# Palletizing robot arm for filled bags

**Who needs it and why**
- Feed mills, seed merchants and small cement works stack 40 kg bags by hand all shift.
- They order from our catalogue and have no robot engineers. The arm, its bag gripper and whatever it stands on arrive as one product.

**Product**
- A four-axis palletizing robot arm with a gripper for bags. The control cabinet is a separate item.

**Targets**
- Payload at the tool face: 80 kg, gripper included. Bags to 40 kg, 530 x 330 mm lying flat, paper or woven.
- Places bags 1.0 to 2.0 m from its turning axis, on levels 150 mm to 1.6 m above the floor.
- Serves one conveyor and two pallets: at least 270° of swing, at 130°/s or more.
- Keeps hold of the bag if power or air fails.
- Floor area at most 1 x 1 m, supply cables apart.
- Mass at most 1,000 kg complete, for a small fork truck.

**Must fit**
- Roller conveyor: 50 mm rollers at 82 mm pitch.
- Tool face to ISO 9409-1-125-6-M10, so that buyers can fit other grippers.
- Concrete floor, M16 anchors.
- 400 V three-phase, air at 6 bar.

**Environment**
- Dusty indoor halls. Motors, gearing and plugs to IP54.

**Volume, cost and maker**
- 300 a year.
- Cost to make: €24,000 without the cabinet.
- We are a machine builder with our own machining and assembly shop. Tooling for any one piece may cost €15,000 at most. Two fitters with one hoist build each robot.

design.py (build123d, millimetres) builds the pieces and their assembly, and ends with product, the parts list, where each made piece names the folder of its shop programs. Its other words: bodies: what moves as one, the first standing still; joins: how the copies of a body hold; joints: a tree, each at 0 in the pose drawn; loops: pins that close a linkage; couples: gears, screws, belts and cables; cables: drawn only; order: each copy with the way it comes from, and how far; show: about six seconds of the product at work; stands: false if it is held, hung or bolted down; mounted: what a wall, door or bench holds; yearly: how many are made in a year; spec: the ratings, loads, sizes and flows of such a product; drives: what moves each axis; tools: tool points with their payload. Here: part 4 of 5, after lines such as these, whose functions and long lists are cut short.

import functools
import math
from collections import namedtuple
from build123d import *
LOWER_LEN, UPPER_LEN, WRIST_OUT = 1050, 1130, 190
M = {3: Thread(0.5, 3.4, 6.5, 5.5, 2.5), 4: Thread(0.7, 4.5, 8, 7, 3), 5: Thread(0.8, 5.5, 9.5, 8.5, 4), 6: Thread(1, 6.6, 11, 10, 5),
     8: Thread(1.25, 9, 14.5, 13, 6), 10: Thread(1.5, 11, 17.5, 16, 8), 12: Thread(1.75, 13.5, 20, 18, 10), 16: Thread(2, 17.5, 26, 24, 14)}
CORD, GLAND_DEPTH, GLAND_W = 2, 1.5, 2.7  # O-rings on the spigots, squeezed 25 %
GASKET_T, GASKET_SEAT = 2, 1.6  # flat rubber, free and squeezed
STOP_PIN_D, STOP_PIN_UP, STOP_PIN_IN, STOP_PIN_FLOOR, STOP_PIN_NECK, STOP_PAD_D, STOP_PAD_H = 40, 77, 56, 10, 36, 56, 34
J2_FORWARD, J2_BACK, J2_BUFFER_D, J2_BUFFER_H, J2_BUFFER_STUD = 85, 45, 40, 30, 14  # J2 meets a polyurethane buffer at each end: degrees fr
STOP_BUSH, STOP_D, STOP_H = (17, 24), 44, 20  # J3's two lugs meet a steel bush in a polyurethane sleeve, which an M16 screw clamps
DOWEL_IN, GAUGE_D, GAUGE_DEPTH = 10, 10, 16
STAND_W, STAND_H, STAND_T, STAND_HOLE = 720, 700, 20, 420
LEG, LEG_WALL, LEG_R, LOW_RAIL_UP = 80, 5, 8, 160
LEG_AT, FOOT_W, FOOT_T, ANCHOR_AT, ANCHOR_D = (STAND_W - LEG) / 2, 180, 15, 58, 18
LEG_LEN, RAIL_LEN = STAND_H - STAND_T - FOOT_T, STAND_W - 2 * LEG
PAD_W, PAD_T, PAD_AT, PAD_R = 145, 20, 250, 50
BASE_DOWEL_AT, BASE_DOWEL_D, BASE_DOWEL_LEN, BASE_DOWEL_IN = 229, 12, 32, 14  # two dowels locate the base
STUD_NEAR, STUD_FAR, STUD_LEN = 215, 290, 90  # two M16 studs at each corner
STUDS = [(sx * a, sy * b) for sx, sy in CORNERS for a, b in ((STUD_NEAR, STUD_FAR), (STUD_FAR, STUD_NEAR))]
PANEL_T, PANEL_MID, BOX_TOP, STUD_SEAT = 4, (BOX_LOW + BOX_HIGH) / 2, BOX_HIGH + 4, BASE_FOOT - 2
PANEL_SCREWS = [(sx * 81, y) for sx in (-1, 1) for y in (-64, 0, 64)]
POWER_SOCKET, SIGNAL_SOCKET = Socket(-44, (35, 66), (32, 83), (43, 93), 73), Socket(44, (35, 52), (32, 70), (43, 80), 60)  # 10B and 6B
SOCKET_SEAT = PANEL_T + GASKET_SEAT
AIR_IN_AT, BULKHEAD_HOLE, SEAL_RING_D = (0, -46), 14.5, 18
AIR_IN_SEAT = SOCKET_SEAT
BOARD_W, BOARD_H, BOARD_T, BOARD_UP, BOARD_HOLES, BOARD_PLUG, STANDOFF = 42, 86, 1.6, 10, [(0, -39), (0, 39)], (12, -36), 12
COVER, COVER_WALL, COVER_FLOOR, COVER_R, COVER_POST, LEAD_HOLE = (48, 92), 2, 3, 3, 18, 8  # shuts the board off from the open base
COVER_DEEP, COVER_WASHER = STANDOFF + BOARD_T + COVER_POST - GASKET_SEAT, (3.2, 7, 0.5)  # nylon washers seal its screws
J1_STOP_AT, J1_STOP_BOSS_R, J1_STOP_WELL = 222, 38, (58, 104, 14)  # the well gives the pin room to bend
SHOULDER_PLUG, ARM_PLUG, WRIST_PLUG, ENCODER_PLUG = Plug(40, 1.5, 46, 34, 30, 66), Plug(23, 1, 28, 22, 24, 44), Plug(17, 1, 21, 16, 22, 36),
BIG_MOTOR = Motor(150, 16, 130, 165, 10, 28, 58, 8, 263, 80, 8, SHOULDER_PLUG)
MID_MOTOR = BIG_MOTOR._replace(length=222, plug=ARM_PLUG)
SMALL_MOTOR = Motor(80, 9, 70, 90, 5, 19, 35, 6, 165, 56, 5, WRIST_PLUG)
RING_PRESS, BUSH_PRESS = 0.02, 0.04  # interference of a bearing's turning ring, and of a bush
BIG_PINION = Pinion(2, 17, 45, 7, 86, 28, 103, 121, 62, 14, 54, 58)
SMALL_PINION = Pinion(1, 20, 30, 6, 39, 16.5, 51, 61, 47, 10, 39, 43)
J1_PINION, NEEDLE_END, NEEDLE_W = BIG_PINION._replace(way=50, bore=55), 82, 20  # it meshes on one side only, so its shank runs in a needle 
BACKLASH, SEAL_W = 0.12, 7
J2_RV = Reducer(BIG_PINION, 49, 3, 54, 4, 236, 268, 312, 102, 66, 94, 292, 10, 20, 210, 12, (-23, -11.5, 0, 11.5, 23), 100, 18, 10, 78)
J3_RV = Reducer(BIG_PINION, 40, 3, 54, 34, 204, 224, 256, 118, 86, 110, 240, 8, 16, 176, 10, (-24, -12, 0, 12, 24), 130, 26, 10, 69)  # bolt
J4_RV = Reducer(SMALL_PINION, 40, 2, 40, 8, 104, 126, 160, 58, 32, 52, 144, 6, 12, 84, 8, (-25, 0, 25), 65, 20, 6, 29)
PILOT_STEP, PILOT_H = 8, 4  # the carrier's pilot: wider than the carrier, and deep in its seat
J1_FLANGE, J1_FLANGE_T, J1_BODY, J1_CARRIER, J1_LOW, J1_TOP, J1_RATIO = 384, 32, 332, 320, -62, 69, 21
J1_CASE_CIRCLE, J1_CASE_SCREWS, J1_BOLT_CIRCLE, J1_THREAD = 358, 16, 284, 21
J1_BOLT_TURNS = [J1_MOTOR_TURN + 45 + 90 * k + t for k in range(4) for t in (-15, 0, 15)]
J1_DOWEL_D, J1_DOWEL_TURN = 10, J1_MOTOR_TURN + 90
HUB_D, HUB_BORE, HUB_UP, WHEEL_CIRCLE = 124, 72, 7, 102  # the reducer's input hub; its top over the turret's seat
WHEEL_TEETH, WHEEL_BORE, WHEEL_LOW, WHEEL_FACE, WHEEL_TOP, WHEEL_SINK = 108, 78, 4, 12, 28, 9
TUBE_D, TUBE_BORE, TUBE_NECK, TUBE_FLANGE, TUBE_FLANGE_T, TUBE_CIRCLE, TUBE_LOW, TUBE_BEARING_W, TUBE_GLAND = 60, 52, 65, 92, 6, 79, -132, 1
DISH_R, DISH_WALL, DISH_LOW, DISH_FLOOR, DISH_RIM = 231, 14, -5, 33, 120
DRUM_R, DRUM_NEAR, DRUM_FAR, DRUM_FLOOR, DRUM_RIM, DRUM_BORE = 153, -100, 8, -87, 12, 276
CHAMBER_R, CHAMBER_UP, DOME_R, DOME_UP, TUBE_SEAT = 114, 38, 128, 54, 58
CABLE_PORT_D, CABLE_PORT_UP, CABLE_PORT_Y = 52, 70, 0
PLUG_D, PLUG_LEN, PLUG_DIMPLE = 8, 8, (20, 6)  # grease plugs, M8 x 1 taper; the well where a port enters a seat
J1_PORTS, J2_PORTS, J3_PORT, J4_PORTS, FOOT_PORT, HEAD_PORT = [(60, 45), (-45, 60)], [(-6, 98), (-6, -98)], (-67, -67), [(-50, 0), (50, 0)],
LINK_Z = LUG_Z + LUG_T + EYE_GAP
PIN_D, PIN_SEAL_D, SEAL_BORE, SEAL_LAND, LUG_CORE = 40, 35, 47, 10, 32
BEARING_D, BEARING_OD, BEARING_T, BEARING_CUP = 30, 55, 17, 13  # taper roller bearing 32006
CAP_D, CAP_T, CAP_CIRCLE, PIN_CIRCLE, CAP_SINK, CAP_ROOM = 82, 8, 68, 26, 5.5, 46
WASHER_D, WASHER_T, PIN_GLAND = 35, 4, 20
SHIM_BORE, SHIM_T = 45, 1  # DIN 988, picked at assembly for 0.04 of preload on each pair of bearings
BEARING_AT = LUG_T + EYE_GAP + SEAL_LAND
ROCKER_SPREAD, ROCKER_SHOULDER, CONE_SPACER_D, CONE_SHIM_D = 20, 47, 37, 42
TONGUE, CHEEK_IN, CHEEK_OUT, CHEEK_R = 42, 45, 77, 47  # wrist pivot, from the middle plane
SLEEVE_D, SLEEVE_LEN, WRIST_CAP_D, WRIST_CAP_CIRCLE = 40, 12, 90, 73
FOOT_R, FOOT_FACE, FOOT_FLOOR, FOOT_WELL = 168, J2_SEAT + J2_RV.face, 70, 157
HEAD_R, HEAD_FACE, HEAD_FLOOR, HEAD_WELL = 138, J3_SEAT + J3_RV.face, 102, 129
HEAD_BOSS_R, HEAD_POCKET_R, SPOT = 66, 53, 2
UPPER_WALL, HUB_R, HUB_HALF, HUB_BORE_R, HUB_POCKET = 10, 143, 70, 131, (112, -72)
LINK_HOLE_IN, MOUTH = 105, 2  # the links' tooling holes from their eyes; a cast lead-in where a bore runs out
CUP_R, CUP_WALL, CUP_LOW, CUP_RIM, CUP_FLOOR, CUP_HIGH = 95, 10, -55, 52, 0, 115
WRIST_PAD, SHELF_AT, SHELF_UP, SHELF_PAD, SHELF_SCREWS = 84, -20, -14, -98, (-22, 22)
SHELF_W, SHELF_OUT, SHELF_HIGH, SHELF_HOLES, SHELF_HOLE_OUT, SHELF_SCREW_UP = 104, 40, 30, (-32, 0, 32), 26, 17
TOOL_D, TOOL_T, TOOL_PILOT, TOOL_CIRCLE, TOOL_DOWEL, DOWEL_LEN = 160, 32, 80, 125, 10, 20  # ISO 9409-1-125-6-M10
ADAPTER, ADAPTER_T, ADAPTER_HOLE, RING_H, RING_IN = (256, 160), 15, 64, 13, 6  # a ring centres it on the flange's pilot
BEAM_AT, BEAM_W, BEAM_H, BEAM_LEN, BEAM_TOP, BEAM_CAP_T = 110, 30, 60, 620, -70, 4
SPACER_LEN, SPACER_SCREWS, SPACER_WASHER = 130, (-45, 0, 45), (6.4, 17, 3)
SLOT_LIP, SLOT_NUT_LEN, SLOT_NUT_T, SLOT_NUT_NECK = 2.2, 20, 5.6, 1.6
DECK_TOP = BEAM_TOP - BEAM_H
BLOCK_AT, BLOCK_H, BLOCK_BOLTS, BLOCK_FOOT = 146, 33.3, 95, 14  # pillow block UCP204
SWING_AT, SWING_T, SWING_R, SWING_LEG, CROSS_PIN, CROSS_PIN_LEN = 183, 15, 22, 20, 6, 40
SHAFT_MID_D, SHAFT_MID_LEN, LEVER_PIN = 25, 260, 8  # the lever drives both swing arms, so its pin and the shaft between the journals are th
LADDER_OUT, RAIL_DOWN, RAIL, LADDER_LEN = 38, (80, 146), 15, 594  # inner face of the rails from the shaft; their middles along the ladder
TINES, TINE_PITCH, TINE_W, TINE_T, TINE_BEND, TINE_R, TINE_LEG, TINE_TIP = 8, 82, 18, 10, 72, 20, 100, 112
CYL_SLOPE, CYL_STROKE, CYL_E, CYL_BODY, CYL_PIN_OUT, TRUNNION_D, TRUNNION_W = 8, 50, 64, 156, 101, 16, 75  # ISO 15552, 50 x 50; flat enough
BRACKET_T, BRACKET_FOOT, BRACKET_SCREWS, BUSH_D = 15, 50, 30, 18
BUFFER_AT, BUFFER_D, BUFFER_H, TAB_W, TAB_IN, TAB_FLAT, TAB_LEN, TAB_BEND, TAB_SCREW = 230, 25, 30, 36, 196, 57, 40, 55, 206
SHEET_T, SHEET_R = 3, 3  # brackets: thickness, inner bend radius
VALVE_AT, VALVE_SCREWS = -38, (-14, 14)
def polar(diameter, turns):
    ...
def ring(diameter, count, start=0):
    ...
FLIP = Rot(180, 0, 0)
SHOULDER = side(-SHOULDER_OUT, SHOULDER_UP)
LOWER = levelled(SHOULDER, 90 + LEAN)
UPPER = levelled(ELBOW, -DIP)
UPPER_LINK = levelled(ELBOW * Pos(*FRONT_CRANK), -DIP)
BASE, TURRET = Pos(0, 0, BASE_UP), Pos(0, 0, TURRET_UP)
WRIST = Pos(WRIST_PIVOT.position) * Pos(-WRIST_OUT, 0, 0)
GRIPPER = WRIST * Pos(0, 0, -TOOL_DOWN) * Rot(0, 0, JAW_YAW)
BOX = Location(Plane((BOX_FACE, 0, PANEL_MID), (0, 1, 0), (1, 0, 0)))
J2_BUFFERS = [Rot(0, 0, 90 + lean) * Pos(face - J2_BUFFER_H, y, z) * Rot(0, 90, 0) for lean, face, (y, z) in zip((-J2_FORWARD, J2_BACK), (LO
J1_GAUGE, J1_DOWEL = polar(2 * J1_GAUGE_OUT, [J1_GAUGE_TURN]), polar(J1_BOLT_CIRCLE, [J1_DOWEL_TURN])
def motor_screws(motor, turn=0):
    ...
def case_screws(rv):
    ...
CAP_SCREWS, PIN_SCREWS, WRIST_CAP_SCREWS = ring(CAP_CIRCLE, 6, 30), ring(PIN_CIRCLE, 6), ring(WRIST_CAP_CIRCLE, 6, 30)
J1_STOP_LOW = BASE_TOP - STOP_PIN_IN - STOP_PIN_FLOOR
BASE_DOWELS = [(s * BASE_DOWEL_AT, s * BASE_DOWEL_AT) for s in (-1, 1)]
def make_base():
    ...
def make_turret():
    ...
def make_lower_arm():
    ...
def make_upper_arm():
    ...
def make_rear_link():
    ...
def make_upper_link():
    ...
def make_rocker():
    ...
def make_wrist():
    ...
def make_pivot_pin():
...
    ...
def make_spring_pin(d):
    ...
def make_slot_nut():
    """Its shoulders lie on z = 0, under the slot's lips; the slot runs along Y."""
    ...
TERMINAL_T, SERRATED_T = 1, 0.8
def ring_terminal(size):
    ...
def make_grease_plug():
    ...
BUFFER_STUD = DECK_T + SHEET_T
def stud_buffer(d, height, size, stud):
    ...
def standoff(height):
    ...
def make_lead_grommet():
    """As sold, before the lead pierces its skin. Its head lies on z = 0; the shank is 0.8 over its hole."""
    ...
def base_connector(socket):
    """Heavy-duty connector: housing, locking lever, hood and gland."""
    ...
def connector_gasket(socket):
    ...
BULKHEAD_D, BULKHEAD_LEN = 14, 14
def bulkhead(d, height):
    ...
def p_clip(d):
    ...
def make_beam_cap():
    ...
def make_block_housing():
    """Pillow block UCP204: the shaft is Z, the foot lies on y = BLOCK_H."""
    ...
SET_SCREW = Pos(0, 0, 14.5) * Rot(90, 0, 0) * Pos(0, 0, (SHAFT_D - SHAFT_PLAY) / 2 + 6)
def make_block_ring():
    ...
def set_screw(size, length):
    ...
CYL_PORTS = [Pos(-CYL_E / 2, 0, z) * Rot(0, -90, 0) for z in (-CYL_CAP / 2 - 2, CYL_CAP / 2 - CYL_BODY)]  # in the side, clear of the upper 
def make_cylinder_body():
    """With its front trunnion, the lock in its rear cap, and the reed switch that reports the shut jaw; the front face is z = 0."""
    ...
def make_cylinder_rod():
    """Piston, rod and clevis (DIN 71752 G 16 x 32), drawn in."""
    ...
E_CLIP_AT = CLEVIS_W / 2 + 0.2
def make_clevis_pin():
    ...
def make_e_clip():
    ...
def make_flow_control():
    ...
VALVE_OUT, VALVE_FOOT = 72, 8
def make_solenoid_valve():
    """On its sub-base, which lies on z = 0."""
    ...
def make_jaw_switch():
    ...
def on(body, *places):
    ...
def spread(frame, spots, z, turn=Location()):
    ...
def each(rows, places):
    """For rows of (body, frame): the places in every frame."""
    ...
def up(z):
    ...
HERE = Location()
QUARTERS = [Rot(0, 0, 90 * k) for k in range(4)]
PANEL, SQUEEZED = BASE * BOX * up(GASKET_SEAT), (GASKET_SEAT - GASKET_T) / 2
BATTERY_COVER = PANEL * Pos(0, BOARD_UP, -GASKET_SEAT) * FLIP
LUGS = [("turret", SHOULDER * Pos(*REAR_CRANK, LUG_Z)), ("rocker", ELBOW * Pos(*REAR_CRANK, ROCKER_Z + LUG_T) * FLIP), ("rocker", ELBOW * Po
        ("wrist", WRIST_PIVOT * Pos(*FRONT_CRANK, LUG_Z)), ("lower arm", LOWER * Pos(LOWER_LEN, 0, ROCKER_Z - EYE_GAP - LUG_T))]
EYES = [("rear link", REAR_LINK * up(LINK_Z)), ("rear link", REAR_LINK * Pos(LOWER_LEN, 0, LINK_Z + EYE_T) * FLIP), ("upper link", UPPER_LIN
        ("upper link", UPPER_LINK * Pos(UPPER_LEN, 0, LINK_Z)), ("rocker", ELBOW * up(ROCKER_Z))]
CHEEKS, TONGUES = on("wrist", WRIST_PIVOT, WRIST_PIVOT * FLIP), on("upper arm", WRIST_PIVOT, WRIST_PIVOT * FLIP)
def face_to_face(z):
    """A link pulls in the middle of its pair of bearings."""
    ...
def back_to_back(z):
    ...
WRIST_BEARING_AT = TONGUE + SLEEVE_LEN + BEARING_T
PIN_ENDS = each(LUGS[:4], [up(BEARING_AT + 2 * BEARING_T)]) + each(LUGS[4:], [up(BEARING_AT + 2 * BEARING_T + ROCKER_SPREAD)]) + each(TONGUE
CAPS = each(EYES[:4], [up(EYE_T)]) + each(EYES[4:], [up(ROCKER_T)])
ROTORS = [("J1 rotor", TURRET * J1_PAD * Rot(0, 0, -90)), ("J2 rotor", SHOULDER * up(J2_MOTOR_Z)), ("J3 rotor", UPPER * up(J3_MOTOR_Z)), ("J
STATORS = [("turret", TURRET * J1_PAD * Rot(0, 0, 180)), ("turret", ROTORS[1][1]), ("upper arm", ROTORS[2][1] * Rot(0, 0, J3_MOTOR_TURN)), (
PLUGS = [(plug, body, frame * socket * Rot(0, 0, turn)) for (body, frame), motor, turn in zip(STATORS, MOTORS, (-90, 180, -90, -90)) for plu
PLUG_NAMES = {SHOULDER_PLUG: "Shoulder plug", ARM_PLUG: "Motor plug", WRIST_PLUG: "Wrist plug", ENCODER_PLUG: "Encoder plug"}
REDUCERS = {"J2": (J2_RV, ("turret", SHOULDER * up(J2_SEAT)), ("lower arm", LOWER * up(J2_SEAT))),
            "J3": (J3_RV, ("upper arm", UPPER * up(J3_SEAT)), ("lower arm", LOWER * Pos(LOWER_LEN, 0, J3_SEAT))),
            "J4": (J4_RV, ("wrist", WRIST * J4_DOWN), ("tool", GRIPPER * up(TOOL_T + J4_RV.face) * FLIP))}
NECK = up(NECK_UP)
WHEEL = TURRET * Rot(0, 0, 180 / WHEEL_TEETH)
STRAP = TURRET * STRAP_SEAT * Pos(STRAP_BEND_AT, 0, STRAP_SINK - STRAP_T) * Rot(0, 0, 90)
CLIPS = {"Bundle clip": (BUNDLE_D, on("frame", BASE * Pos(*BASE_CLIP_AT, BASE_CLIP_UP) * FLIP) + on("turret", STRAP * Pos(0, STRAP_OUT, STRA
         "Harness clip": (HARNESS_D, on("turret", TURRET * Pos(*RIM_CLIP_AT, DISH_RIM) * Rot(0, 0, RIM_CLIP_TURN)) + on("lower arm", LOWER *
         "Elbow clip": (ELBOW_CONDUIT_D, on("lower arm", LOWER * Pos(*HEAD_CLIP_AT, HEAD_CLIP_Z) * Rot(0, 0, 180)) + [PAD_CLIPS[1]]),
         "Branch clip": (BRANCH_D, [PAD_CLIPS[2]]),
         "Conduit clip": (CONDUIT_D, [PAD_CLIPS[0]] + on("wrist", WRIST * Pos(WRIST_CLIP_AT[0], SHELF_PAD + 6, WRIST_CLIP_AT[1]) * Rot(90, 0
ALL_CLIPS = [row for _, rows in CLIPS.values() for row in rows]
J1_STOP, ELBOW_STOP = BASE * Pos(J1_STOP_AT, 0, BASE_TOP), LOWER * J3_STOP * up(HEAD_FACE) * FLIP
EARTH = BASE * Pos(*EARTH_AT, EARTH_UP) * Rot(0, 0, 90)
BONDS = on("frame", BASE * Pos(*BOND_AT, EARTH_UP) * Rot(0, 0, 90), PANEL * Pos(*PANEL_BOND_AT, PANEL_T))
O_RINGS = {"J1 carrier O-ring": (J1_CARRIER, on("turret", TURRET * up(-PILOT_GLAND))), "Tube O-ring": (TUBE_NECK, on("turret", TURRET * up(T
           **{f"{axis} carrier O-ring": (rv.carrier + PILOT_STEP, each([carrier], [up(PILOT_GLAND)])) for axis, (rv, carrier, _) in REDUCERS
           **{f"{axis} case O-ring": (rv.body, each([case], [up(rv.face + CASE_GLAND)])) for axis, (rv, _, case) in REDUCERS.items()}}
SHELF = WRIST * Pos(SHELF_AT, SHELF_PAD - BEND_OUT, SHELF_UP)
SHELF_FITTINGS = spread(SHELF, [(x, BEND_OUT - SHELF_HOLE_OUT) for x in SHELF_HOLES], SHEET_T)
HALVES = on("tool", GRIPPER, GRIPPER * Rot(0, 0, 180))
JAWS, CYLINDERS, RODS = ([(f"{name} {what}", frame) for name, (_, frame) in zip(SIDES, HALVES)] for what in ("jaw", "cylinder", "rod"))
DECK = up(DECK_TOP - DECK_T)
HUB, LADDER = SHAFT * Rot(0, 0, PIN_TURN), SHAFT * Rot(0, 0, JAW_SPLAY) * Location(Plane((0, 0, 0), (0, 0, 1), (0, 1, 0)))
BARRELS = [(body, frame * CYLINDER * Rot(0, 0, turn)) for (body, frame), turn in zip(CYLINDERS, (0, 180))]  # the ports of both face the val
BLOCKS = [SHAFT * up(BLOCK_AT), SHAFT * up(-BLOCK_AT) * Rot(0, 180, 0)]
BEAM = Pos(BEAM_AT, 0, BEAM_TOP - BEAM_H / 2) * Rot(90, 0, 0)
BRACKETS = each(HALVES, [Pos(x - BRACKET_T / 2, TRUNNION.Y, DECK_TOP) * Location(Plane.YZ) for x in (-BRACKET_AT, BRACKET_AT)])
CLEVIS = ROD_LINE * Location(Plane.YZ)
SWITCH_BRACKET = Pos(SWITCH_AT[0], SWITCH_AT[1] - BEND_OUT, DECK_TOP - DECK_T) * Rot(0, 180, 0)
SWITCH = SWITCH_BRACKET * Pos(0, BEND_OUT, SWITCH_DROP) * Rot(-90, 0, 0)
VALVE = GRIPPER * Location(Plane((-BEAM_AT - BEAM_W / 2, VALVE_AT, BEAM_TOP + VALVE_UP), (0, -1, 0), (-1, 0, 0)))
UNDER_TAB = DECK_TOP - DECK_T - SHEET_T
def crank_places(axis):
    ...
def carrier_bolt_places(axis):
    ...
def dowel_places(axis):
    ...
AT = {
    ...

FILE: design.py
    "Stand rail": on("frame", *[q * Pos(-RAIL_LEN / 2, LEG_AT, z) * Rot(0, 90, 0) for z in (STAND_H - STAND_T - LEG / 2, LOW_RAIL_UP) for q in QUARTERS]),
    "Stand foot": on("frame", *[q * Pos(LEG_AT, LEG_AT) for q in QUARTERS]),
    "Stand pad": on("frame", *[q * Pos(PAD_AT, PAD_AT, STAND_H) for q in QUARTERS]),
    "Stud": on("frame", *spread(HERE, STUDS, STAND_H + 1 + STUD_LEN)),
    "Stud washer": on("frame", *spread(BASE, STUDS, STUD_SEAT)),
    "Stud nut": on("frame", *spread(BASE, STUDS, STUD_SEAT + 3)),
    "Stud lock nut": on("frame", *spread(BASE, STUDS, STUD_SEAT + 3 + NUTS[16][1])),
    "Base": on("frame", BASE),
    "Base dowel": on("frame", *spread(HERE, BASE_DOWELS, STAND_H)),
    "Stop pin": on("frame", J1_STOP),
    "Stop pin pad": on("frame", J1_STOP * up(STOP_PIN_UP - STOP_PAD_H)),
    "Stop pin screw": on("frame", BASE * Pos(J1_STOP_AT, 0, J1_STOP_LOW) * FLIP),
    "Shoulder buffer": each(on("turret", SHOULDER), J2_BUFFERS),
    "Stop bush": on("lower arm", ELBOW_STOP),
    "Stop sleeve": on("lower arm", ELBOW_STOP),
    "Stop screw": on("lower arm", ELBOW_STOP * up(STOP_H)),
    "Earth washer": on("frame", EARTH),
    "Earth terminal": on("frame", EARTH * up(SERRATED_T)),
    "Earth screw": on("frame", EARTH * up(SERRATED_T + TERMINAL_T)),
    "Bond washer": BONDS,
    "Bond terminal": each(BONDS, [up(SERRATED_T)]),
    "Bond screw": each(BONDS, [up(SERRATED_T + TERMINAL_T)]),
    **{name: rows for name, (_, rows) in O_RINGS.items()},
    "Panel gasket": on("frame", BASE * BOX * up(SQUEEZED)),
    "Connector panel": on("frame", PANEL),
    "Panel screw": on("frame", *spread(PANEL, PANEL_SCREWS, PANEL_T)),
    "Connector gasket": on("frame", PANEL * Pos(POWER_SOCKET.at, 0, PANEL_T + SQUEEZED)),
    "Base connector": on("frame", PANEL * Pos(POWER_SOCKET.at, 0, SOCKET_SEAT)),
    "Signal gasket": on("frame", PANEL * Pos(SIGNAL_SOCKET.at, 0, PANEL_T + SQUEEZED)),
    "Signal connector": on("frame", PANEL * Pos(SIGNAL_SOCKET.at, 0, SOCKET_SEAT)),
    "Connector screw": on("frame", *spread(PANEL, SOCKET_THREADS, SOCKET_SEAT + 4)),
    "Bulkhead seal": on("frame", PANEL * Pos(*AIR_IN_AT, PANEL_T + SQUEEZED)),
    "Air bulkhead": on("frame", PANEL * Pos(*AIR_IN_AT, AIR_IN_SEAT)) + on("wrist", *SHELF_FITTINGS[:2]),
    "Gripper socket": on("wrist", SHELF_FITTINGS[2]),
    "Bulkhead nut": on("frame", PANEL * Pos(*AIR_IN_AT) * FLIP) + each(on("wrist", *SHELF_FITTINGS), [up(-SHEET_T) * FLIP]),
    "Standoff": on("frame", *spread(PANEL, STANDOFFS, 0, FLIP)),
    "Battery board": on("frame", PANEL * Pos(0, BOARD_UP, -STANDOFF) * FLIP),
    "Cover post": on("frame", *spread(PANEL, STANDOFFS, -STANDOFF - BOARD_T, FLIP)),
    "Cover gasket": on("frame", BATTERY_COVER * up(SQUEEZED - GASKET_SEAT)),
    "Battery cover": on("frame", BATTERY_COVER),
    "Lead grommet": on("frame", BATTERY_COVER * Pos(*BOARD_PLUG, COVER_DEEP + COVER_FLOOR)),
    "Cover washer": on("frame", *spread(BATTERY_COVER, BOARD_HOLES, COVER_DEEP + COVER_FLOOR)),
    "Cover screw": on("frame", *spread(BATTERY_COVER, BOARD_HOLES, COVER_DEEP + COVER_FLOOR + COVER_WASHER[2])),
    "J1 reducer case": on("frame", NECK),
    "J1 reducer carrier": on("turret", NECK),
    "J1 reducer hub": on("centre gear", WHEEL * up(-J1_TOP)),
    "J1 case screw": on("frame", *spread(NECK, ring(J1_CASE_CIRCLE, J1_CASE_SCREWS), J1_FLANGE_T)),
    "J1 carrier bolt": on("turret", *spread(TURRET, polar(J1_BOLT_CIRCLE, J1_BOLT_TURNS), J1_BOLT_IN - J1_BOLT_LEN, FLIP)),
    "Centre gear": on("centre gear", WHEEL),
    "Centre gear screw": on("centre gear", *spread(WHEEL, WHEEL_SCREWS, WHEEL_TOP - WHEEL_SINK)),
    "Tube bearing outer": on("centre gear", TURRET * up(HUB_UP)),
    "Tube bearing inner": on("turret", TURRET * up(HUB_UP)),
    "Tube seal": on("turret", NECK * up(J1_LOW + 2)),
    "Cable tube": on("turret", TURRET),
    "Tube liner": on("turret", TURRET * up(TUBE_LOW)),
    "Tube screw": on("turret", *spread(TURRET, TUBE_SCREWS, TUBE_TOP)),
    "Turret": on("turret", TURRET),
    "Lower arm": on("lower arm", LOWER),
    "Port grommet": on("turret", TURRET * Pos(DISH_R - DISH_WALL, CABLE_PORT_Y, CABLE_PORT_UP) * Rot(0, 90, 0)),
    "Upper arm": on("upper arm", UPPER),
    "Rocker": [EYES[4]],
    "Rear link": [EYES[0]],
    "Upper link": on("upper link", UPPER_LINK * up(LINK_Z)),
    "Wrist": on("wrist", WRIST),
    "Tool flange": on("tool", GRIPPER),
    "Grease plug": on("turret", *spread(TURRET, J1_PORTS, DOME_UP), *spread(SHOULDER, J2_PORTS, DRUM_FLOOR, FLIP)) + on("lower arm", LOWER * Pos(*FOOT_PORT, FOOT_FLOOR), LOWER * Pos(*HEAD_PORT, HEAD_FLOOR))
    + on("upper arm", UPPER * Pos(*J3_PORT, -HUB_HALF - 3) * FLIP) + on("wrist", *spread(WRIST, J4_PORTS, CUP_FLOOR)),
    **{f"{name} motor {part}": [(ROTORS if part == "rotor" else STATORS)[k] for k in which] for name, which in (("Arm", (0, 2)), ("Shoulder", (1,)), ("Wrist", (3,))) for part in ("housing", "rotor", "brake", "encoder", "cover")},
    **{name: [(body, frame) for plug, body, frame in PLUGS if plug is size] for size, name in PLUG_NAMES.items()},
    "Motor screw": each(STATORS[:3], spread(HERE, motor_screws(BIG_MOTOR), -BIG_MOTOR.plate, FLIP)),
    "Wrist motor screw": each(STATORS[3:], spread(HERE, motor_screws(SMALL_MOTOR), -SMALL_MOTOR.plate, FLIP)),
    "Input gear": ROTORS[:3],
    "Wrist input gear": ROTORS[3:],
    "Draw screw": each(ROTORS[:3], [up(BIG_PINION.end)]),
    "Wrist draw screw": each(ROTORS[3:], [up(SMALL_PINION.end)]),
    "Input seal": each(STATORS[:3], [up(BIG_PINION.seal_at)]),
    "Wrist input seal": each(STATORS[3:], [up(SMALL_PINION.seal_at)]),
    "Pinion bearing": each(STATORS[:1], [up(NEEDLE_END - NEEDLE_W)]),
    "Carrier dowel": on("turret", *spread(TURRET, J1_DOWEL, -DOWEL_IN)) + dowel_places("J2") + dowel_places("J3"),
    "Wrist dowel": dowel_places("J4"),
    **{f"{axis} reducer carrier": [carrier] for axis, (_, carrier, _) in REDUCERS.items()},
    **{f"{axis} reducer case": [case] for axis, (_, _, case) in REDUCERS.items()},
    **{f"{axis} reducer crank": crank_places(axis) for axis in REDUCERS},
    **{f"{axis} carrier bolt": carrier_bolt_places(axis) for axis in REDUCERS},
    "J2 case screw": on("lower arm", *spread(LOWER, case_screws(J2_RV), FOOT_FLOOR - SPOT)),
    "J3 case screw": on("lower arm", *spread(LOWER * Pos(LOWER_LEN, 0), case_screws(J3_RV), HEAD_FLOOR - SPOT)),
    "J4 case screw": on("tool", *spread(GRIPPER, case_screws(J4_RV), TOOL_SINK, FLIP)),
    "Pivot pin": LUGS[:4],
    "Rocker pin": LUGS[4:],
    "Pin plate": LUGS,
    "Pin screw": each(LUGS, spread(HERE, PIN_SCREWS, CAP_SINK - CAP_T, FLIP)),
    "Plate screw": each(LUGS, spread(HERE, CAP_SCREWS, CAP_SINK - CAP_T, FLIP)),
    "Pivot seal": each(EYES[:4], [up(MOUTH + 0.5)]),
    "Rocker seal": each(EYES[4:], [up(MOUTH + 0.5)]),
    "Bearing cup": each(EYES[:4], face_to_face(SEAL_LAND)) + each(EYES[4:], back_to_back(SEAL_LAND)) + each(CHEEKS, [up(WRIST_BEARING_AT) * FLIP]),
    "Bearing cone": each(LUGS[:4], face_to_face(BEARING_AT)) + each(LUGS[4:], back_to_back(BEARING_AT)) + each(TONGUES, [up(WRIST_BEARING_AT) * FLIP]),
    "Bearing shim": each(EYES[:4], [up(SEAL_LAND + 2 * BEARING_T)]) + each(CHEEKS, [up(WRIST_BEARING_AT)]),
    "Cone spacer": each(LUGS[4:], [up(BEARING_AT + BEARING_T)]),
    "Cone shim": each(LUGS[4:], [up(BEARING_AT + BEARING_T + CONE_SPACER_LEN)]),
    "End washer": PIN_ENDS,
    "End screw": each(PIN_ENDS, [up(WASHER_T)]),
    "Bearing cap": CAPS,
    "Cap screw": each(CAPS, spread(HERE, CAP_SCREWS, CAP_T - CAP_SINK)) + each(CHEEKS, spread(HERE, WRIST_CAP_SCREWS, CHEEK_OUT + CAP_T - CAP_SINK)),
    "Wrist shaft": TONGUES[:1],
    "Seal sleeve": each(TONGUES, [up(TONGUE)]),
    "Wrist seal": each(CHEEKS, [up(CHEEK_IN + 0.5)]),
    "Wrist cap": each(CHEEKS, [up(CHEEK_OUT)]),
    **{name: rows for name, (_, rows) in CLIPS.items()},
    "Clip screw": each(ALL_CLIPS, [up(CLIP_T)]),
    "Bundle bracket": on("turret", STRAP),
    "Bundle bracket screw, thread lock": on("turret", *spread(STRAP, STRAP_HOLES, 0, FLIP)),
    "Wrist shelf": on("wrist", SHELF),
    "Shelf screw": on("wrist", *[SHELF * Pos(x, SHEET_R, SHELF_SCREW_UP) * Rot(90, 0, 0) for x in SHELF_SCREWS]),
    "Adapter plate": on("tool", GRIPPER * up(-ADAPTER_T)),
    "Adapter screw": on("tool", *spread(GRIPPER, TOOL_SCREWS, -ADAPTER_T, FLIP)),
    "Adapter dowel": on("tool", *spread(GRIPPER, TOOL_DOWELS, DOWEL_DEPTH, FLIP)),
    "Centring ring": on("tool", GRIPPER * up(-RING_IN)),
    "Spacer block": each(HALVES, [Pos(-BEAM_AT, 0, BEAM_TOP)]),
    "Spacer washer": on("tool", *spread(GRIPPER, SPACER_HOLES, 0)),
    "Spacer screw": on("tool", *spread(GRIPPER, SPACER_HOLES, SPACER_WASHER[2])),
    "Beam": each(HALVES, [BEAM]),
    "Beam cap": each(HALVES, [BEAM * up(BEAM_LEN / 2), BEAM * FLIP * up(BEAM_LEN / 2)]),
    "Slot nut": each(HALVES, spread(HERE, [(BEAM_AT, y) for y in SPACER_SCREWS], BEAM_TOP - SLOT_LIP) + spread(HERE, [(BEAM_AT, y) for y in DECK_NUTS], DECK_TOP + SLOT_LIP, Rot(0, 180, 0))),
    "Deck plate": each(HALVES, [DECK]),
    "Deck screw": each(HALVES, spread(DECK, DECK_BEAM_HOLES, 0, FLIP)),
    "Pillow block": each(HALVES, BLOCKS),
    "Pillow block ring": each(JAWS, BLOCKS),
    "Ring set screw": each(JAWS, [place * SET_SCREW for place in BLOCKS]),
    "Block screw": each(HALVES, spread(HERE, DECK_BLOCK_HOLES, DECK_TOP)),
    "Block washer": each(HALVES, spread(DECK, DECK_BLOCK_HOLES, -BLOCK_FOOT, FLIP)),
    "Block nut": each(HALVES, spread(DECK, DECK_BLOCK_HOLES, -BLOCK_FOOT - 2, FLIP)),
    "Jaw shaft": each(JAWS, [HUB]),
    "Jaw lever": each(JAWS, [HUB]),
    "Swing arm": each(JAWS, [HUB * up(-SWING_AT), HUB * up(SWING_AT)]),
    "Cross pin": each(JAWS, [HUB * Pos(-CROSS_PIN_LEN / 2, 0, z) * Rot(0, -90, 0) for z in SHAFT_PINS]),
    "Lever pin": each(JAWS, [HUB * Pos(-CROSS_PIN_LEN / 2, 0, 0) * Rot(0, -90, 0)]),
    "Ladder rail": each(JAWS, [LADDER * Pos(0, LADDER_OUT + RAIL / 2, -down) for down in RAIL_DOWN]),
    "Tine": each(JAWS, [LADDER * Pos((k - (TINES - 1) / 2) * TINE_PITCH, LADDER_OUT - TINE_T / 2, RAIL / 2 - RAIL_DOWN[0]) for k in range(TINES)]),
    "Bag stop": each(JAWS, [LADDER * Pos((k - (TINES - 1) / 2) * TINE_PITCH, LADDER_OUT - TINE_T / 2, RAIL / 2 - RAIL_DOWN[0]) for k in (0, TINES - 1)]),
    "Rail screw": each(JAWS, [LADDER * Pos(x, SWING_OUT, -down) * Rot(-90, 0, 0) for x in (-SWING_AT, SWING_AT) for down in RAIL_DOWN]),
    "Trunnion bracket": BRACKETS,
    "Trunnion bush": each(BRACKETS, [Pos(0, BRACKET_H)]),
    "Bracket screw": each(HALVES, spread(DECK, DECK_BRACKET_HOLES, 0, FLIP)),
    "Cylinder": BARRELS,
    "Cylinder rod": each(RODS, [CYLINDER * up(CYL_OUT)]),
    "Flow control": [(body, frame * port * Rot(0, 0, turn)) for (body, frame), skyward in zip(BARRELS, (90, -90)) for port, turn in zip(CYL_PORTS, (skyward, 0))],
    "Clevis pin": each(RODS, [CLEVIS]),
    "Clevis clip": each(RODS, [CLEVIS * up(E_CLIP_AT)]),
    "Buffer tab": each(HALVES, spread(HERE, across([(SWING_AT, TAB_IN + TAB_FLAT)]), UNDER_TAB)),
    "Tab screw": each(HALVES, spread(HERE, across([(SWING_AT, TAB_SCREW)]), UNDER_TAB, FLIP)),
    "Jaw buffer": each(HALVES, spread(HERE, across([(SWING_AT, BUFFER_AT)]), UNDER_TAB, FLIP)),
    "Switch bracket": each(HALVES, [SWITCH_BRACKET]),
    "Switch screw": each(HALVES, spread(HERE, DECK_SWITCH_THREADS, UNDER_TAB, FLIP)),
    "Jaw switch": each(HALVES, [SWITCH]),
    "Switch nut": each(HALVES, [SWITCH * up(-SHEET_T) * FLIP]),
    "Solenoid valve": on("tool", VALVE),
    "Valve screw": on("tool", *spread(VALVE, [(x, 0) for x in VALVE_SCREWS], VALVE_FOOT)),
}
SCREWS = {"Panel screw": (5, 16), "Connector screw": (4, 10), "Cover screw": (3, 8), "J1 case screw": (12, 50), "J1 carrier bolt": (12, J1_BOLT_LEN), "Centre gear screw": (8, 25), "Tube screw": (5, 16),
          "Motor screw": (BIG_MOTOR.screw, 35), "Wrist motor screw": (SMALL_MOTOR.screw, 20), "Draw screw": (BIG_MOTOR.draw, 80), "Wrist draw screw": (SMALL_MOTOR.draw, 40),
          **{f"{axis} carrier bolt": (rv.bolt, rv.bolt_len) for axis, (rv, _, _) in REDUCERS.items()}, "J2 case screw": (J2_RV.screw, 50), "J3 case screw": (J3_RV.screw, 40), "J4 case screw": (J4_RV.screw, 35),
          "Pin screw": (5, 12), "Plate screw": (5, 12), "Cap screw": (5, 12), "Clip screw": (6, 12), "Shelf screw": (5, 10), "Adapter screw": (10, 30), "Spacer screw": (6, 80), "Stop screw": (16, 45),
          "Stop pin screw": (8, 20), "Earth screw": (8, 12), "Bond screw": (5, 10), "Deck screw": (6, 16), "Block screw": (10, 35), "Rail screw": (6, 30), "Bracket screw": (6, 20), "Tab screw": (6, 10), "Switch screw": (5, 10), "Valve screw": (4, 16),
          "Bundle bracket screw, thread lock": (6, 16)}


def placed(name, piece=None):
    """All copies of a piece; a cap screw is found by its name."""
    piece = piece or cap_screw(*SCREWS[name])
    return [place * piece for _, place in AT[name]]


if __name__ == "__main__":
    assembly = Compound(children=[
        *placed("Stand top", make_stand_top()),  # Stand top

        *placed("Stand leg", make_stand_leg()),  # Stand leg
        *placed("Stand rail", make_stand_rail()),  # Stand rail
        *placed("Stand foot", make_stand_foot()),  # Stand foot
        *placed("Stand pad", make_stand_pad()),  # Stand pad
        *placed("Stud", round_pin(16, -STUD_LEN, 0)),  # Stud
        *placed("Stud washer", washer(17, 30, 3)),  # Stud washer
        *placed("Stud nut", nut(16)),  # Stud nut
        *placed("Stud lock nut", nut(16)),  # Stud lock nut
        *placed("Base", make_base()),  # Base
        *placed("Base dowel", round_pin(BASE_DOWEL_D, 0, BASE_DOWEL_LEN)),  # Base dowel
        *placed("Stop pin", make_stop_pin()),  # Stop pin
        *placed("Stop pin pad", washer(STOP_PIN_NECK - 0.5, STOP_PAD_D, STOP_PAD_H)),  # Stop pin pad
        *placed("Stop pin screw"),  # Stop pin screw
        *placed("Shoulder buffer", stud_buffer(J2_BUFFER_D, J2_BUFFER_H, 10, J2_BUFFER_STUD)),  # Shoulder buffer
        *placed("Stop bush", washer(*STOP_BUSH, STOP_H)),  # Stop bush
        *placed("Stop sleeve", washer(STOP_BUSH[1] - 0.5, STOP_D, STOP_H)),  # Stop sleeve
        *placed("Stop screw"),  # Stop screw
        *placed("Earth washer", washer(8.4, 15, SERRATED_T)),  # Earth washer
        *placed("Earth terminal", ring_terminal(8)),  # Earth terminal
        *placed("Earth screw"),  # Earth screw
        *placed("Bond washer", washer(5.3, 10, SERRATED_T)),  # Bond washer
        *placed("Bond terminal", ring_terminal(5)),  # Bond terminal
        *placed("Bond screw"),  # Bond screw
        *placed("J1 carrier O-ring", o_ring(J1_CARRIER)),  # J1 carrier O-ring
        *placed("Tube O-ring", o_ring(TUBE_NECK)),  # Tube O-ring
        *placed("Pin O-ring", o_ring(PIN_D)),  # Pin O-ring
        *placed("J2 carrier O-ring", o_ring(J2_RV.carrier + PILOT_STEP)),  # J2 carrier O-ring
        *placed("J3 carrier O-ring", o_ring(J3_RV.carrier + PILOT_STEP)),  # J3 carrier O-ring
        *placed("J4 carrier O-ring", o_ring(J4_RV.carrier + PILOT_STEP)),  # J4 carrier O-ring
        *placed("J2 case O-ring", o_ring(J2_RV.body)),  # J2 case O-ring
        *placed("J3 case O-ring", o_ring(J3_RV.body)),  # J3 case O-ring
        *placed("J4 case O-ring", o_ring(J4_RV.body)),  # J4 case O-ring
        *placed("Panel gasket", make_panel_gasket()),  # Panel gasket
        *placed("Connector panel", make_connector_panel()),  # Connector panel
        *placed("Panel screw"),  # Panel screw
        *placed("Connector gasket", connector_gasket(POWER_SOCKET)),  # Connector gasket
        *placed("Base connector", base_connector(POWER_SOCKET)),  # Base connector
        *placed("Signal gasket", connector_gasket(SIGNAL_SOCKET)),  # Signal gasket
        *placed("Signal connector", base_connector(SIGNAL_SOCKET)),  # Signal connector
        *placed("Connector screw"),  # Connector screw
        *placed("Bulkhead seal", washer(BULKHEAD_D, SEAL_RING_D, GASKET_T)),  # Bulkhead seal
        *placed("Air bulkhead", bulkhead(14, 18)),  # Air bulkhead
        *placed("Gripper socket", bulkhead(15, 40)),  # Gripper socket
        *placed("Bulkhead nut", nut(BULKHEAD_D)),  # Bulkhead nut
        *placed("Standoff", standoff(STANDOFF)),  # Standoff
        *placed("Battery board", make_battery_board()),  # Battery board
        *placed("Cover post", standoff(COVER_POST)),  # Cover post
        *placed("Cover gasket", make_cover_gasket()),  # Cover gasket
        *placed("Battery cover", make_battery_cover()),  # Battery cover
        *placed("Lead grommet", make_lead_grommet()),  # Lead grommet
        *placed("Cover washer", washer(*COVER_WASHER)),  # Cover washer
        *placed("Cover screw"),  # Cover screw
        *placed("J1 reducer case", make_j1_case()),  # J1 reducer case
        *placed("J1 reducer carrier", make_j1_carrier()),  # J1 reducer carrier
        *placed("J1 reducer hub", make_j1_input_hub()),  # J1 reducer hub
        *placed("J1 case screw"),  # J1 case screw
        *placed("J1 carrier bolt"),  # J1 carrier bolt
        *placed("Centre gear", make_centre_gear()),  # Centre gear
        *placed("Centre gear screw"),  # Centre gear screw
        *placed("Tube bearing outer", make_tube_bearing_outer()),  # Tube bearing outer
        *placed("Tube bearing inner", make_tube_bearing_inner()),  # Tube bearing inner
        *placed("Tube seal", lip_seal(*TUBE_SEAL)),  # Tube seal
        *placed("Cable tube", make_cable_tube()),  # Cable tube
        *placed("Tube liner", make_tube_liner()),  # Tube liner
        *placed("Tube screw"),  # Tube screw
        *placed("Turret", make_turret()),  # Turret
        *placed("Lower arm", make_lower_arm()),  # Lower arm
        *placed("Port grommet", make_port_grommet()),  # Port grommet
        *placed("Upper arm", make_upper_arm()),  # Upper arm
        *placed("Rocker", make_rocker()),  # Rocker
        *placed("Rear link", make_rear_link()),  # Rear link
        *placed("Upper link", make_upper_link()),  # Upper link
        *placed("Wrist", make_wrist()),  # Wrist
        *placed("Tool flange", make_tool_flange()),  # Tool flange
        *placed("Grease plug", make_grease_plug()),  # Grease plug
        *placed("Arm motor housing", motor_housing(MID_MOTOR)),  # Arm motor housing
        *placed("Arm motor rotor", motor_rotor(MID_MOTOR)),  # Arm motor rotor
        *placed("Arm motor brake", motor_brake(MID_MOTOR)),  # Arm motor brake
        *placed("Arm motor encoder", motor_encoder(MID_MOTOR)),  # Arm motor encoder
        *placed("Arm motor cover", motor_cover(MID_MOTOR)),  # Arm motor cover
        *placed("Shoulder motor housing", motor_housing(BIG_MOTOR)),  # Shoulder motor housing
        *placed("Shoulder motor rotor", motor_rotor(BIG_MOTOR)),  # Shoulder motor rotor
        *placed("Shoulder motor brake", motor_brake(BIG_MOTOR)),  # Shoulder motor brake
        *placed("Shoulder motor encoder", motor_encoder(BIG_MOTOR)),  # Shoulder motor encoder
        *placed("Shoulder motor cover", motor_cover(BIG_MOTOR)),  # Shoulder motor cover
        *placed("Wrist motor housing", motor_housing(SMALL_MOTOR)),  # Wrist motor housing
        *placed("Wrist motor rotor", motor_rotor(SMALL_MOTOR)),  # Wrist motor rotor
        *placed("Wrist motor brake", motor_brake(SMALL_MOTOR)),  # Wrist motor brake
        *placed("Wrist motor encoder", motor_encoder(SMALL_MOTOR)),  # Wrist motor encoder
        *placed("Wrist motor cover", motor_cover(SMALL_MOTOR)),  # Wrist motor cover
        *placed("Shoulder plug", motor_plug(SHOULDER_PLUG)),  # Shoulder plug
        *placed("Motor plug", motor_plug(ARM_PLUG)),  # Motor plug
        *placed("Wrist plug", motor_plug(WRIST_PLUG)),  # Wrist plug
        *placed("Encoder plug", motor_plug(ENCODER_PLUG)),  # Encoder plug
        *placed("Motor screw"),  # Motor screw
        *placed("Wrist motor screw"),  # Wrist motor screw
        *placed("Input gear", make_input_gear()),  # Input gear
        *placed("Wrist input gear", make_wrist_input_gear()),  # Wrist input gear
        *placed("Draw screw"),  # Draw screw
        *placed("Wrist draw screw"),  # Wrist draw screw
        *placed("Input seal", lip_seal(BIG_PINION.shank, BIG_PINION.seal, SEAL_W)),  # Input seal
        *placed("Wrist input seal", lip_seal(SMALL_PINION.shank, SMALL_PINION.seal, SEAL_W)),  # Wrist input seal
        *placed("Pinion bearing", make_needle_bearing()),  # Pinion bearing
        *placed("Carrier dowel", round_pin(J1_DOWEL_D, 0, 2 * DOWEL_IN)),  # Carrier dowel
        *placed("Wrist dowel", round_pin(J4_RV.dowel, 0, 2 * DOWEL_IN)),  # Wrist dowel
        *placed("J2 reducer carrier", reducer_carrier(J2_RV)),  # J2 reducer carrier
        *placed("J2 reducer case", reducer_case(J2_RV)),  # J2 reducer case
        *placed("J2 reducer crank", reducer_crank(J2_RV)),  # J2 reducer crank
        *placed("J2 carrier bolt"),  # J2 carrier bolt
        *placed("J2 case screw"),  # J2 case screw
        *placed("J3 reducer carrier", reducer_carrier(J3_RV)),  # J3 reducer carrier
        *placed("J3 reducer case", reducer_case(J3_RV)),  # J3 reducer case
        *placed("J3 reducer crank", reducer_crank(J3_RV)),  # J3 reducer crank
        *placed("J3 carrier bolt"),  # J3 carrier bolt
        *placed("J3 case screw"),  # J3 case screw
        *placed("J4 reducer carrier", reducer_carrier(J4_RV)),  # J4 reducer carrier
        *placed("J4 reducer case", reducer_case(J4_RV)),  # J4 reducer case
        *placed("J4 reducer crank", reducer_crank(J4_RV)),  # J4 reducer crank
        *placed("J4 carrier bolt"),  # J4 carrier bolt
        *placed("J4 case screw"),  # J4 case screw
        *placed("Pivot pin", make_pivot_pin()),  # Pivot pin
        *placed("Rocker pin", make_rocker_pin()),  # Rocker pin
        *placed("Pin plate", make_pin_plate()),  # Pin plate
        *placed("Pin screw"),  # Pin screw
        *placed("Plate screw"),  # Plate screw
        *placed("Pivot seal", lip_seal(PIN_SEAL_D, SEAL_BORE, SEAL_W)),  # Pivot seal
        *placed("Rocker seal", lip_seal(PIN_SEAL_D, BEARING_OD, SEAL_W)),  # Rocker seal
        *placed("Bearing cup", make_bearing_cup()),  # Bearing cup
        *placed("Bearing cone", make_bearing_cone()),  # Bearing cone
        *placed("Bearing shim", washer(SHIM_BORE, BEARING_OD - 0.1, SHIM_T)),  # Bearing shim
        *placed("Cone spacer", make_cone_spacer()),  # Cone spacer
        *placed("Cone shim", washer(SLEEVE_BORE, CONE_SHIM_D, SHIM_T)),  # Cone shim
        *placed("End washer", make_end_washer()),  # End washer
        *placed("End screw", button_screw(16)),  # End screw
        *placed("Bearing cap", make_bearing_cap()),  # Bearing cap
        *placed("Cap screw"),  # Cap screw
        *placed("Wrist shaft", make_wrist_shaft()),  # Wrist shaft
        *placed("Seal sleeve", make_seal_sleeve()),  # Seal sleeve
        *placed("Wrist seal", lip_seal(SLEEVE_D, BEARING_OD, SEAL_W)),  # Wrist seal
        *placed("Wrist cap", make_wrist_cap()),  # Wrist cap
        *placed("Conduit clip", p_clip(CONDUIT_D)),  # Conduit clip
        *placed("Elbow clip", p_clip(ELBOW_CONDUIT_D)),  # Elbow clip
        *placed("Branch clip", p_clip(BRANCH_D)),  # Branch clip
        *placed("Harness clip", p_clip(HARNESS_D)),  # Harness clip
        *placed("Bundle clip", p_clip(BUNDLE_D)),  # Bundle clip
        *placed("Clip screw"),  # Clip screw
        *placed("Bundle bracket", make_bundle_bracket()),  # Bundle bracket
        *placed("Bundle bracket screw, thread lock"),  # Bundle bracket screw, thread lock
        *placed("Wrist shelf", make_wrist_shelf()),  # Wrist shelf
        *placed("Shelf screw"),  # Shelf screw
        *placed("Adapter plate", make_adapter_plate()),  # Adapter plate
        *placed("Adapter screw"),  # Adapter screw
        *placed("Adapter dowel", round_pin(TOOL_DOWEL, 0, DOWEL_LEN)),  # Adapter dowel
        *placed("Centring ring", make_centring_ring()),  # Centring ring
        *placed("Spacer block", make_spacer_block()),  # Spacer block
        *placed("Spacer washer", washer(*SPACER_WASHER)),  # Spacer washer
        *placed("Spacer screw"),  # Spacer screw
        *placed("Beam", make_beam()),  # Beam
        *placed("Beam cap", make_beam_cap()),  # Beam cap
        *placed("Slot nut", make_slot_nut()),  # Slot nut
        *placed("Deck plate", make_deck_plate()),  # Deck plate
        *placed("Deck screw"),  # Deck screw
        *placed("Pillow block", make_block_housing()),  # Pillow block
        *placed("Pillow block ring", make_block_ring()),  # Pillow block ring
        *placed("Ring set screw", set_screw(6, 6)),  # Ring set screw
        *placed("Block screw"),  # Block screw
        *placed("Block washer", washer(10.5, 20, 2)),  # Block washer
        *placed("Block nut", nut(10)),  # Block nut
        *placed("Jaw shaft", make_jaw_shaft()),  # Jaw shaft
        *placed("Jaw lever", make_jaw_lever()),  # Jaw lever
        *placed("Swing arm", make_swing_arm()),  # Swing arm
        *placed("Cross pin", make_spring_pin(CROSS_PIN)),  # Cross pin
        *placed("Lever pin", make_spring_pin(LEVER_PIN)),  # Lever pin
        *placed("Ladder rail", make_ladder_rail()),  # Ladder rail
        *placed("Tine", make_tine()),  # Tine
        *placed("Bag stop", make_bag_stop()),  # Bag stop
        *placed("Rail screw"),  # Rail screw
        *placed("Trunnion bracket", make_trunnion_bracket()),  # Trunnion bracket
        *placed("Trunnion bush", washer(TRUNNION_D, BUSH_D + BUSH_PRESS, BRACKET_T)),  # Trunnion bush
        *placed("Bracket screw"),  # Bracket screw
        *placed("Cylinder", make_cylinder_body()),  # Cylinder
        *placed("Cylinder rod", make_cylinder_rod()),  # Cylinder rod
        *placed("Flow control", make_flow_control()),  # Flow control
        *placed("Clevis pin", make_clevis_pin()),  # Clevis pin
        *placed("Clevis clip", make_e_clip()),  # Clevis clip
        *placed("Buffer tab", make_buffer_tab()),  # Buffer tab
        *placed("Tab screw"),  # Tab screw
        *placed("Jaw buffer", stud_buffer(BUFFER_D, BUFFER_H, 6, BUFFER_STUD)),  # Jaw buffer
        *placed("Switch bracket", make_switch_bracket()),  # Switch bracket
        *placed("Switch screw"),  # Switch screw
        *placed("Jaw switch", make_jaw_switch()),  # Jaw switch
        *placed("Switch nut", nut(SWITCH_D)),  # Switch nut
        *placed("Solenoid valve", make_solenoid_valve()),  # Solenoid valve
        *placed("Valve screw"),  # Valve screw
    ])


# ================================================================ parts list
def xyz(point):
    return [round(v, 3) for v in point]


def along(frame, way=(0, 0, 1)):
    return [round(v, 6) for v in (frame * Pos(way)).position - frame.position]


def copies(name, pick=None):
    return [f"{name}-{k + 1}" for k in (range(len(AT[name])) if pick is None else pick)]


def thread(d, spots, z0, z1, male=False, pitch=None, frame=HERE):
    return [{"male": male, "d": d, "pitch": pitch or M[d].pitch, "from": xyz((frame * Pos(x, y, z0)).position), "to": xyz((frame * Pos(x, y, z1)).position)} for x, y in spots]


def made(folder, material, finish, *threads):
    return {"folder": folder, "material": material, "finish": finish, **({"threads": sum(threads, [])} if threads else {})}


def bought(name, material, finish, grams, *threads):
    return {"bought": name, "material": material, "finish": finish, "grams": grams, **({"threads": sum(threads, [])} if threads else {})}


def motor_unit(name, motor, title, grams):
    sockets = [thread(plug.thread, MIDDLE, SOCKET_H, 0, True, plug.pitch, socket) for plug, socket in motor_sockets(motor)]
    shaft = thread(motor.draw, MIDDLE, motor.reach, motor.reach - DRAW_THREAD[motor.draw])
    return {f"{name} motor housing": bought(title, "aluminium", MOTOR_BLACK, grams[0], *sockets), f"{name} motor rotor": bought(title, "steel", "steel", grams[1], shaft),
            f"{name} motor brake": bought(title, "steel", "zinc steel", grams[2]), f"{name} motor encoder": bought(title, "aluminium", "black plastic", grams[3]),
            f"{name} motor cover": bought(title, "aluminium", "#3c4350 paint", grams[4])}


def reducer_unit(axis, title, grams):
    rv = REDUCERS[axis][0]
    return {f"{axis} reducer carrier": bought(title, "steel", "steel", grams[0]), f"{axis} reducer crank": bought(title, "steel", "steel", grams[2]),
            f"{axis} reducer case": bought(title, "steel", YELLOW, grams[1], thread(rv.screw, case_screws(rv), rv.face, rv.face - case_thread(rv)))}


MIDDLE = [(0, 0)]
YELLOW, BLACK, MOTOR_BLACK, GREY = "#e8b90f paint", "#1d2026 paint", "#17191c paint", "#85888c plastic"
IRON, S235, C45, ALU, STAINLESS, GEAR_STEEL = "cast iron", "mild steel S235", "steel C45", "aluminium 6061-T6", "stainless steel 304", "case-hardening steel 16MnCr5"
J1_REDUCER, TAPER_BEARING, TUBE_BEARING = "hollow cycloidal reducer with main bearing for 12700 N m of tilt, 2550 N m, 21:1", "taper roller bearing 32006, 30 x 55 x 17", "ball bearing 6812 C3, 60 x 78 x 10"
PILLOW_BLOCK, AIR_CYLINDER = "pillow block UCP204", "air cylinder ISO 15552, 50 x 50, with rear end-position lock of 2000 N, reed switch, front trunnion and rod clevis"
PIECES = {
    "Stand top": made("stand_top", S235, BLACK),
    "Stand leg": made("stand_leg", S235, BLACK),
    "Stand rail": made("stand_rail", S235, BLACK),
    "Stand foot": made("stand_foot", S235, BLACK),
    "Stand pad": made("stand_pad", S235, BLACK, thread(16, PAD_STUDS, PAD_T, 0)),
    "Base": made("base", IRON, BLACK),
    "Connector panel": made("connector_panel", S235, BLACK),
    "Panel gasket": made("panel_gasket", "rubber NBR", "black rubber"),
    "Port grommet": made("port_grommet", "rubber NBR", "black rubber"),
    "Battery board": made("battery_board", "FR4", "green plastic"),
    "Battery cover": made("battery_cover", "PA12", "black plastic"),
    "Cover gasket": made("cover_gasket", "rubber NBR", "black rubber"),
    "Centre gear": made("centre_gear", GEAR_STEEL, "steel"),
    "Cable tube": made("cable_tube", C45, "blackened steel"),
    "Turret": made("turret", IRON, YELLOW),
    "Bundle bracket": made("bundle_bracket", S235, "zinc steel"),
    "Lower arm": made("lower_arm", "ductile iron", YELLOW),
    "Upper arm": made("upper_arm", "aluminium A356", YELLOW),
    "Rocker": made("rocker", IRON, YELLOW),
    "Rear link": made("rear_link", IRON, YELLOW),
    "Upper link": made("upper_link", "aluminium A356", YELLOW),  # light, and it grows with heat as the upper arm does
    "Wrist": made("wrist", "aluminium A356", YELLOW),
    "Tool flange": made("tool_flange", C45, YELLOW),
    "Input gear": made("input_gear", GEAR_STEEL, "steel"),
    "Wrist input gear": made("wrist_input_gear", GEAR_STEEL, "steel"),
    "Pivot pin": made("pivot_pin", "alloy steel 42CrMo4", "steel"),
    "Rocker pin": made("rocker_pin", "alloy steel 42CrMo4", "steel"),
    "Cone spacer": made("cone_spacer", C45, "steel"),
    "Stop pin": made("stop_pin", "structural steel S355", "blackened steel"),
    "Centring ring": made("centring_ring", C45, "blackened steel"),
    "Pin plate": made("pin_plate", C45, YELLOW),
    "End washer": made("end_washer", C45, "steel"),
    "Bearing cap": made("bearing_cap", C45, YELLOW),
    "Wrist shaft": made("wrist_shaft", "alloy steel 42CrMo4", "steel"),
    "Seal sleeve": made("seal_sleeve", "alloy steel 42CrMo4", "steel"),
    "Wrist cap": made("wrist_cap", C45, YELLOW),
    "Wrist shelf": made("wrist_shelf", S235, YELLOW),
    "Adapter plate": made("adapter_plate", ALU, "aluminium"),
    "Spacer block": made("spacer_block", ALU, "aluminium"),
    "Beam": made("beam", "aluminium 6063-T6", "aluminium"),
    "Deck plate": made("deck_plate", ALU, "aluminium"),
    "Trunnion bracket": made("trunnion_bracket", ALU, "#2a2c30 paint"),
    "Jaw shaft": made("jaw_shaft", "stainless steel 420", "stainless steel"),
    "Jaw lever": made("jaw_lever", STAINLESS, "stainless steel"),
    "Swing arm": made("swing_arm", ALU, "aluminium"),
    "Ladder rail": made("ladder_rail", STAINLESS, "stainless steel"),
    "Tine": made("tine", STAINLESS, "stainless steel"),
    "Bag stop": made("bag_stop", STAINLESS, "stainless steel"),
    "Buffer tab": made("buffer_tab", STAINLESS, "stainless steel"),
    "Switch bracket": made("switch_bracket", STAINLESS, "stainless steel"),
    **motor_unit("Shoulder", BIG_MOTOR, "AC servo motor 400 V 5.5 kW 35 Nm 4000 rpm with 24 V brake of 45 Nm, absolute encoder and thermal protector", (13500, 6500, 3200, 250, 350)),
    **motor_unit("Arm", MID_MOTOR, "AC servo motor 400 V 3.5 kW 22 Nm 3500 rpm with 24 V brake of 24 Nm, absolute encoder and thermal protector", (10500, 4600, 3200, 250, 350)),
    **motor_unit("Wrist", SMALL_MOTOR, "AC servo motor 400 V 1 kW 3.2 Nm 5000 rpm with 24 V brake of 3.2 Nm, absolute encoder and thermal protector", (2100, 1000, 550, 80, 90)),
    "J1 reducer case": bought(J1_REDUCER, "steel", BLACK, 17000),
    "J1 reducer carrier": bought(J1_REDUCER, "steel", "blackened steel", 44000),
    "J1 reducer hub": bought(J1_REDUCER, "steel", "steel", 6500, thread(8, WHEEL_SCREWS, J1_TOP + HUB_UP, J1_TOP + HUB_UP - HUB_THREAD)),
    **reducer_unit("J2", "cycloidal reducer with main bearing, 4400 N m, 156:1", (27000, 12500, 1600)),
    **reducer_unit("J3", "cycloidal reducer with main bearing, 2000 N m, 127:1", (16000, 7500, 1100)),
    **reducer_unit("J4", "cycloidal reducer with main bearing, 167 N m, 80:1", (2700, 2400, 150)),
    "Bearing cup": bought(TAPER_BEARING, "steel", "steel", 58),
    "Bearing cone": bought(TAPER_BEARING, "steel", "steel", 112),
    "Tube bearing outer": bought(TUBE_BEARING, "steel", "steel", 45),
    "Tube bearing inner": bought(TUBE_BEARING, "steel", "steel", 60),
    "Tube seal": bought("shaft seal 60 x 80 x 8", "rubber NBR", "black rubber", 25),
    "Input seal": bought("shaft seal 45 x 62 x 7", "rubber FKM", "black rubber", 18),
    "Wrist input seal": bought("shaft seal 30 x 47 x 7", "rubber FKM", "black rubber", 12),
    "Pivot seal": bought("shaft seal 35 x 47 x 7", "rubber NBR", "black rubber", 9),
    "Wrist seal": bought("shaft seal 40 x 55 x 7", "rubber NBR", "black rubber", 13),
    "Rocker seal": bought("shaft seal 35 x 55 x 7", "rubber NBR", "black rubber", 14),
    "Pinion bearing": bought("needle roller bearing NK 45/20, 45 x 55 x 20", "steel", "steel", 83),
    "Tube liner": bought("push-in cable bush for a 52 bore, with a bell mouth", "PA6", "black plastic", 12),
    "Grease plug": bought("taper screw plug DIN 906 M8 x 1", "steel", "blackened steel", 3, thread(PLUG_D, MIDDLE, 0, -PLUG_LEN, True, 1)),
    **{name: {"bought": f"ORING {bore - 2 * GLAND_DEPTH:g}x{CORD}"} for name, (bore, _) in O_RINGS.items()},
    "Bearing shim": bought("shim ring DIN 988 45 x 55 x 1", "steel", "steel", 6),
    "Cone shim": bought("shim ring DIN 988 30 x 42 x 1", "steel", "steel", 5),
    "Stop bush": bought("hardened spacer bush 17 x 24 x 20", "steel", "blackened steel", 35),
    "Stop sleeve": bought("polyurethane sleeve 24 x 44 x 20, 90 Shore A", "TPU", "black rubber", 26),
    "Stop pin pad": bought("polyurethane sleeve 36 x 56 x 34, 90 Shore A", "TPU", "black rubber", 60),
    "Shoulder buffer": bought("polyurethane buffer 40 x 30, 90 Shore A, M10 stud", "TPU", "black rubber", 70, thread(10, MIDDLE, 0, -J2_BUFFER_STUD, True)),
    "Earth terminal": bought("crimp ring terminal M8, bare, 6 mm2", "copper", "tin", 2),
    "Bond terminal": bought("crimp ring terminal M5, bare, 4 mm2", "copper", "tin", 1),
    "Earth washer": bought("serrated lock washer DIN 6798 A, M8", "spring steel", "zinc steel", 0.7),
    "Bond washer": bought("serrated lock washer DIN 6798 A, M5", "spring steel", "zinc steel", 0.3),
    "Jaw buffer": bought("rubber buffer 25 x 30, M6 stud", "rubber NR", "#9a9a55 plastic", 28, thread(6, MIDDLE, 0, -BUFFER_STUD, True)),
    "Slot nut": bought("slide-in T-slot nut for profile 30, slot 8, M6", "steel", "zinc steel", 11, thread(6, MIDDLE, SLOT_NUT_NECK, -SLOT_NUT_T)),
    "Spacer washer": bought("thick washer DIN 7349 M6", "steel", "zinc steel", 5),
    "Cross pin": bought("slotted spring pin ISO 8752 6 x 40, heavy duty, 26.04 kN", "spring steel", "blackened steel", 5.3),
    "Lever pin": bought("slotted spring pin ISO 8752 8 x 40, heavy duty, 42.76 kN", "spring steel", "blackened steel", 8.9),
    **{PLUG_NAMES[plug]: bought(f"angled circular plug M{plug.thread}, keyed, {title}", "zinc", "nickel", grams, thread(plug.thread, MIDDLE, 0, SOCKET_H, False, plug.pitch)) for plug, title, grams in (
        (SHOULDER_PLUG, "power and brake, 630 V 70 A, for cable of 16 to 22", 420), (ARM_PLUG, "power and brake, 630 V 30 A, for cable of 10 to 14", 130),
        (WRIST_PLUG, "power and brake, 630 V 14 A, for cable of 7 to 10", 65), (ENCODER_PLUG, "8 poles, screened, 30 V 2 A, for cable of 6 to 8", 35))},
    "Connector gasket": bought("flange gasket for a 10B connector housing", "rubber NBR", "black rubber", 4),
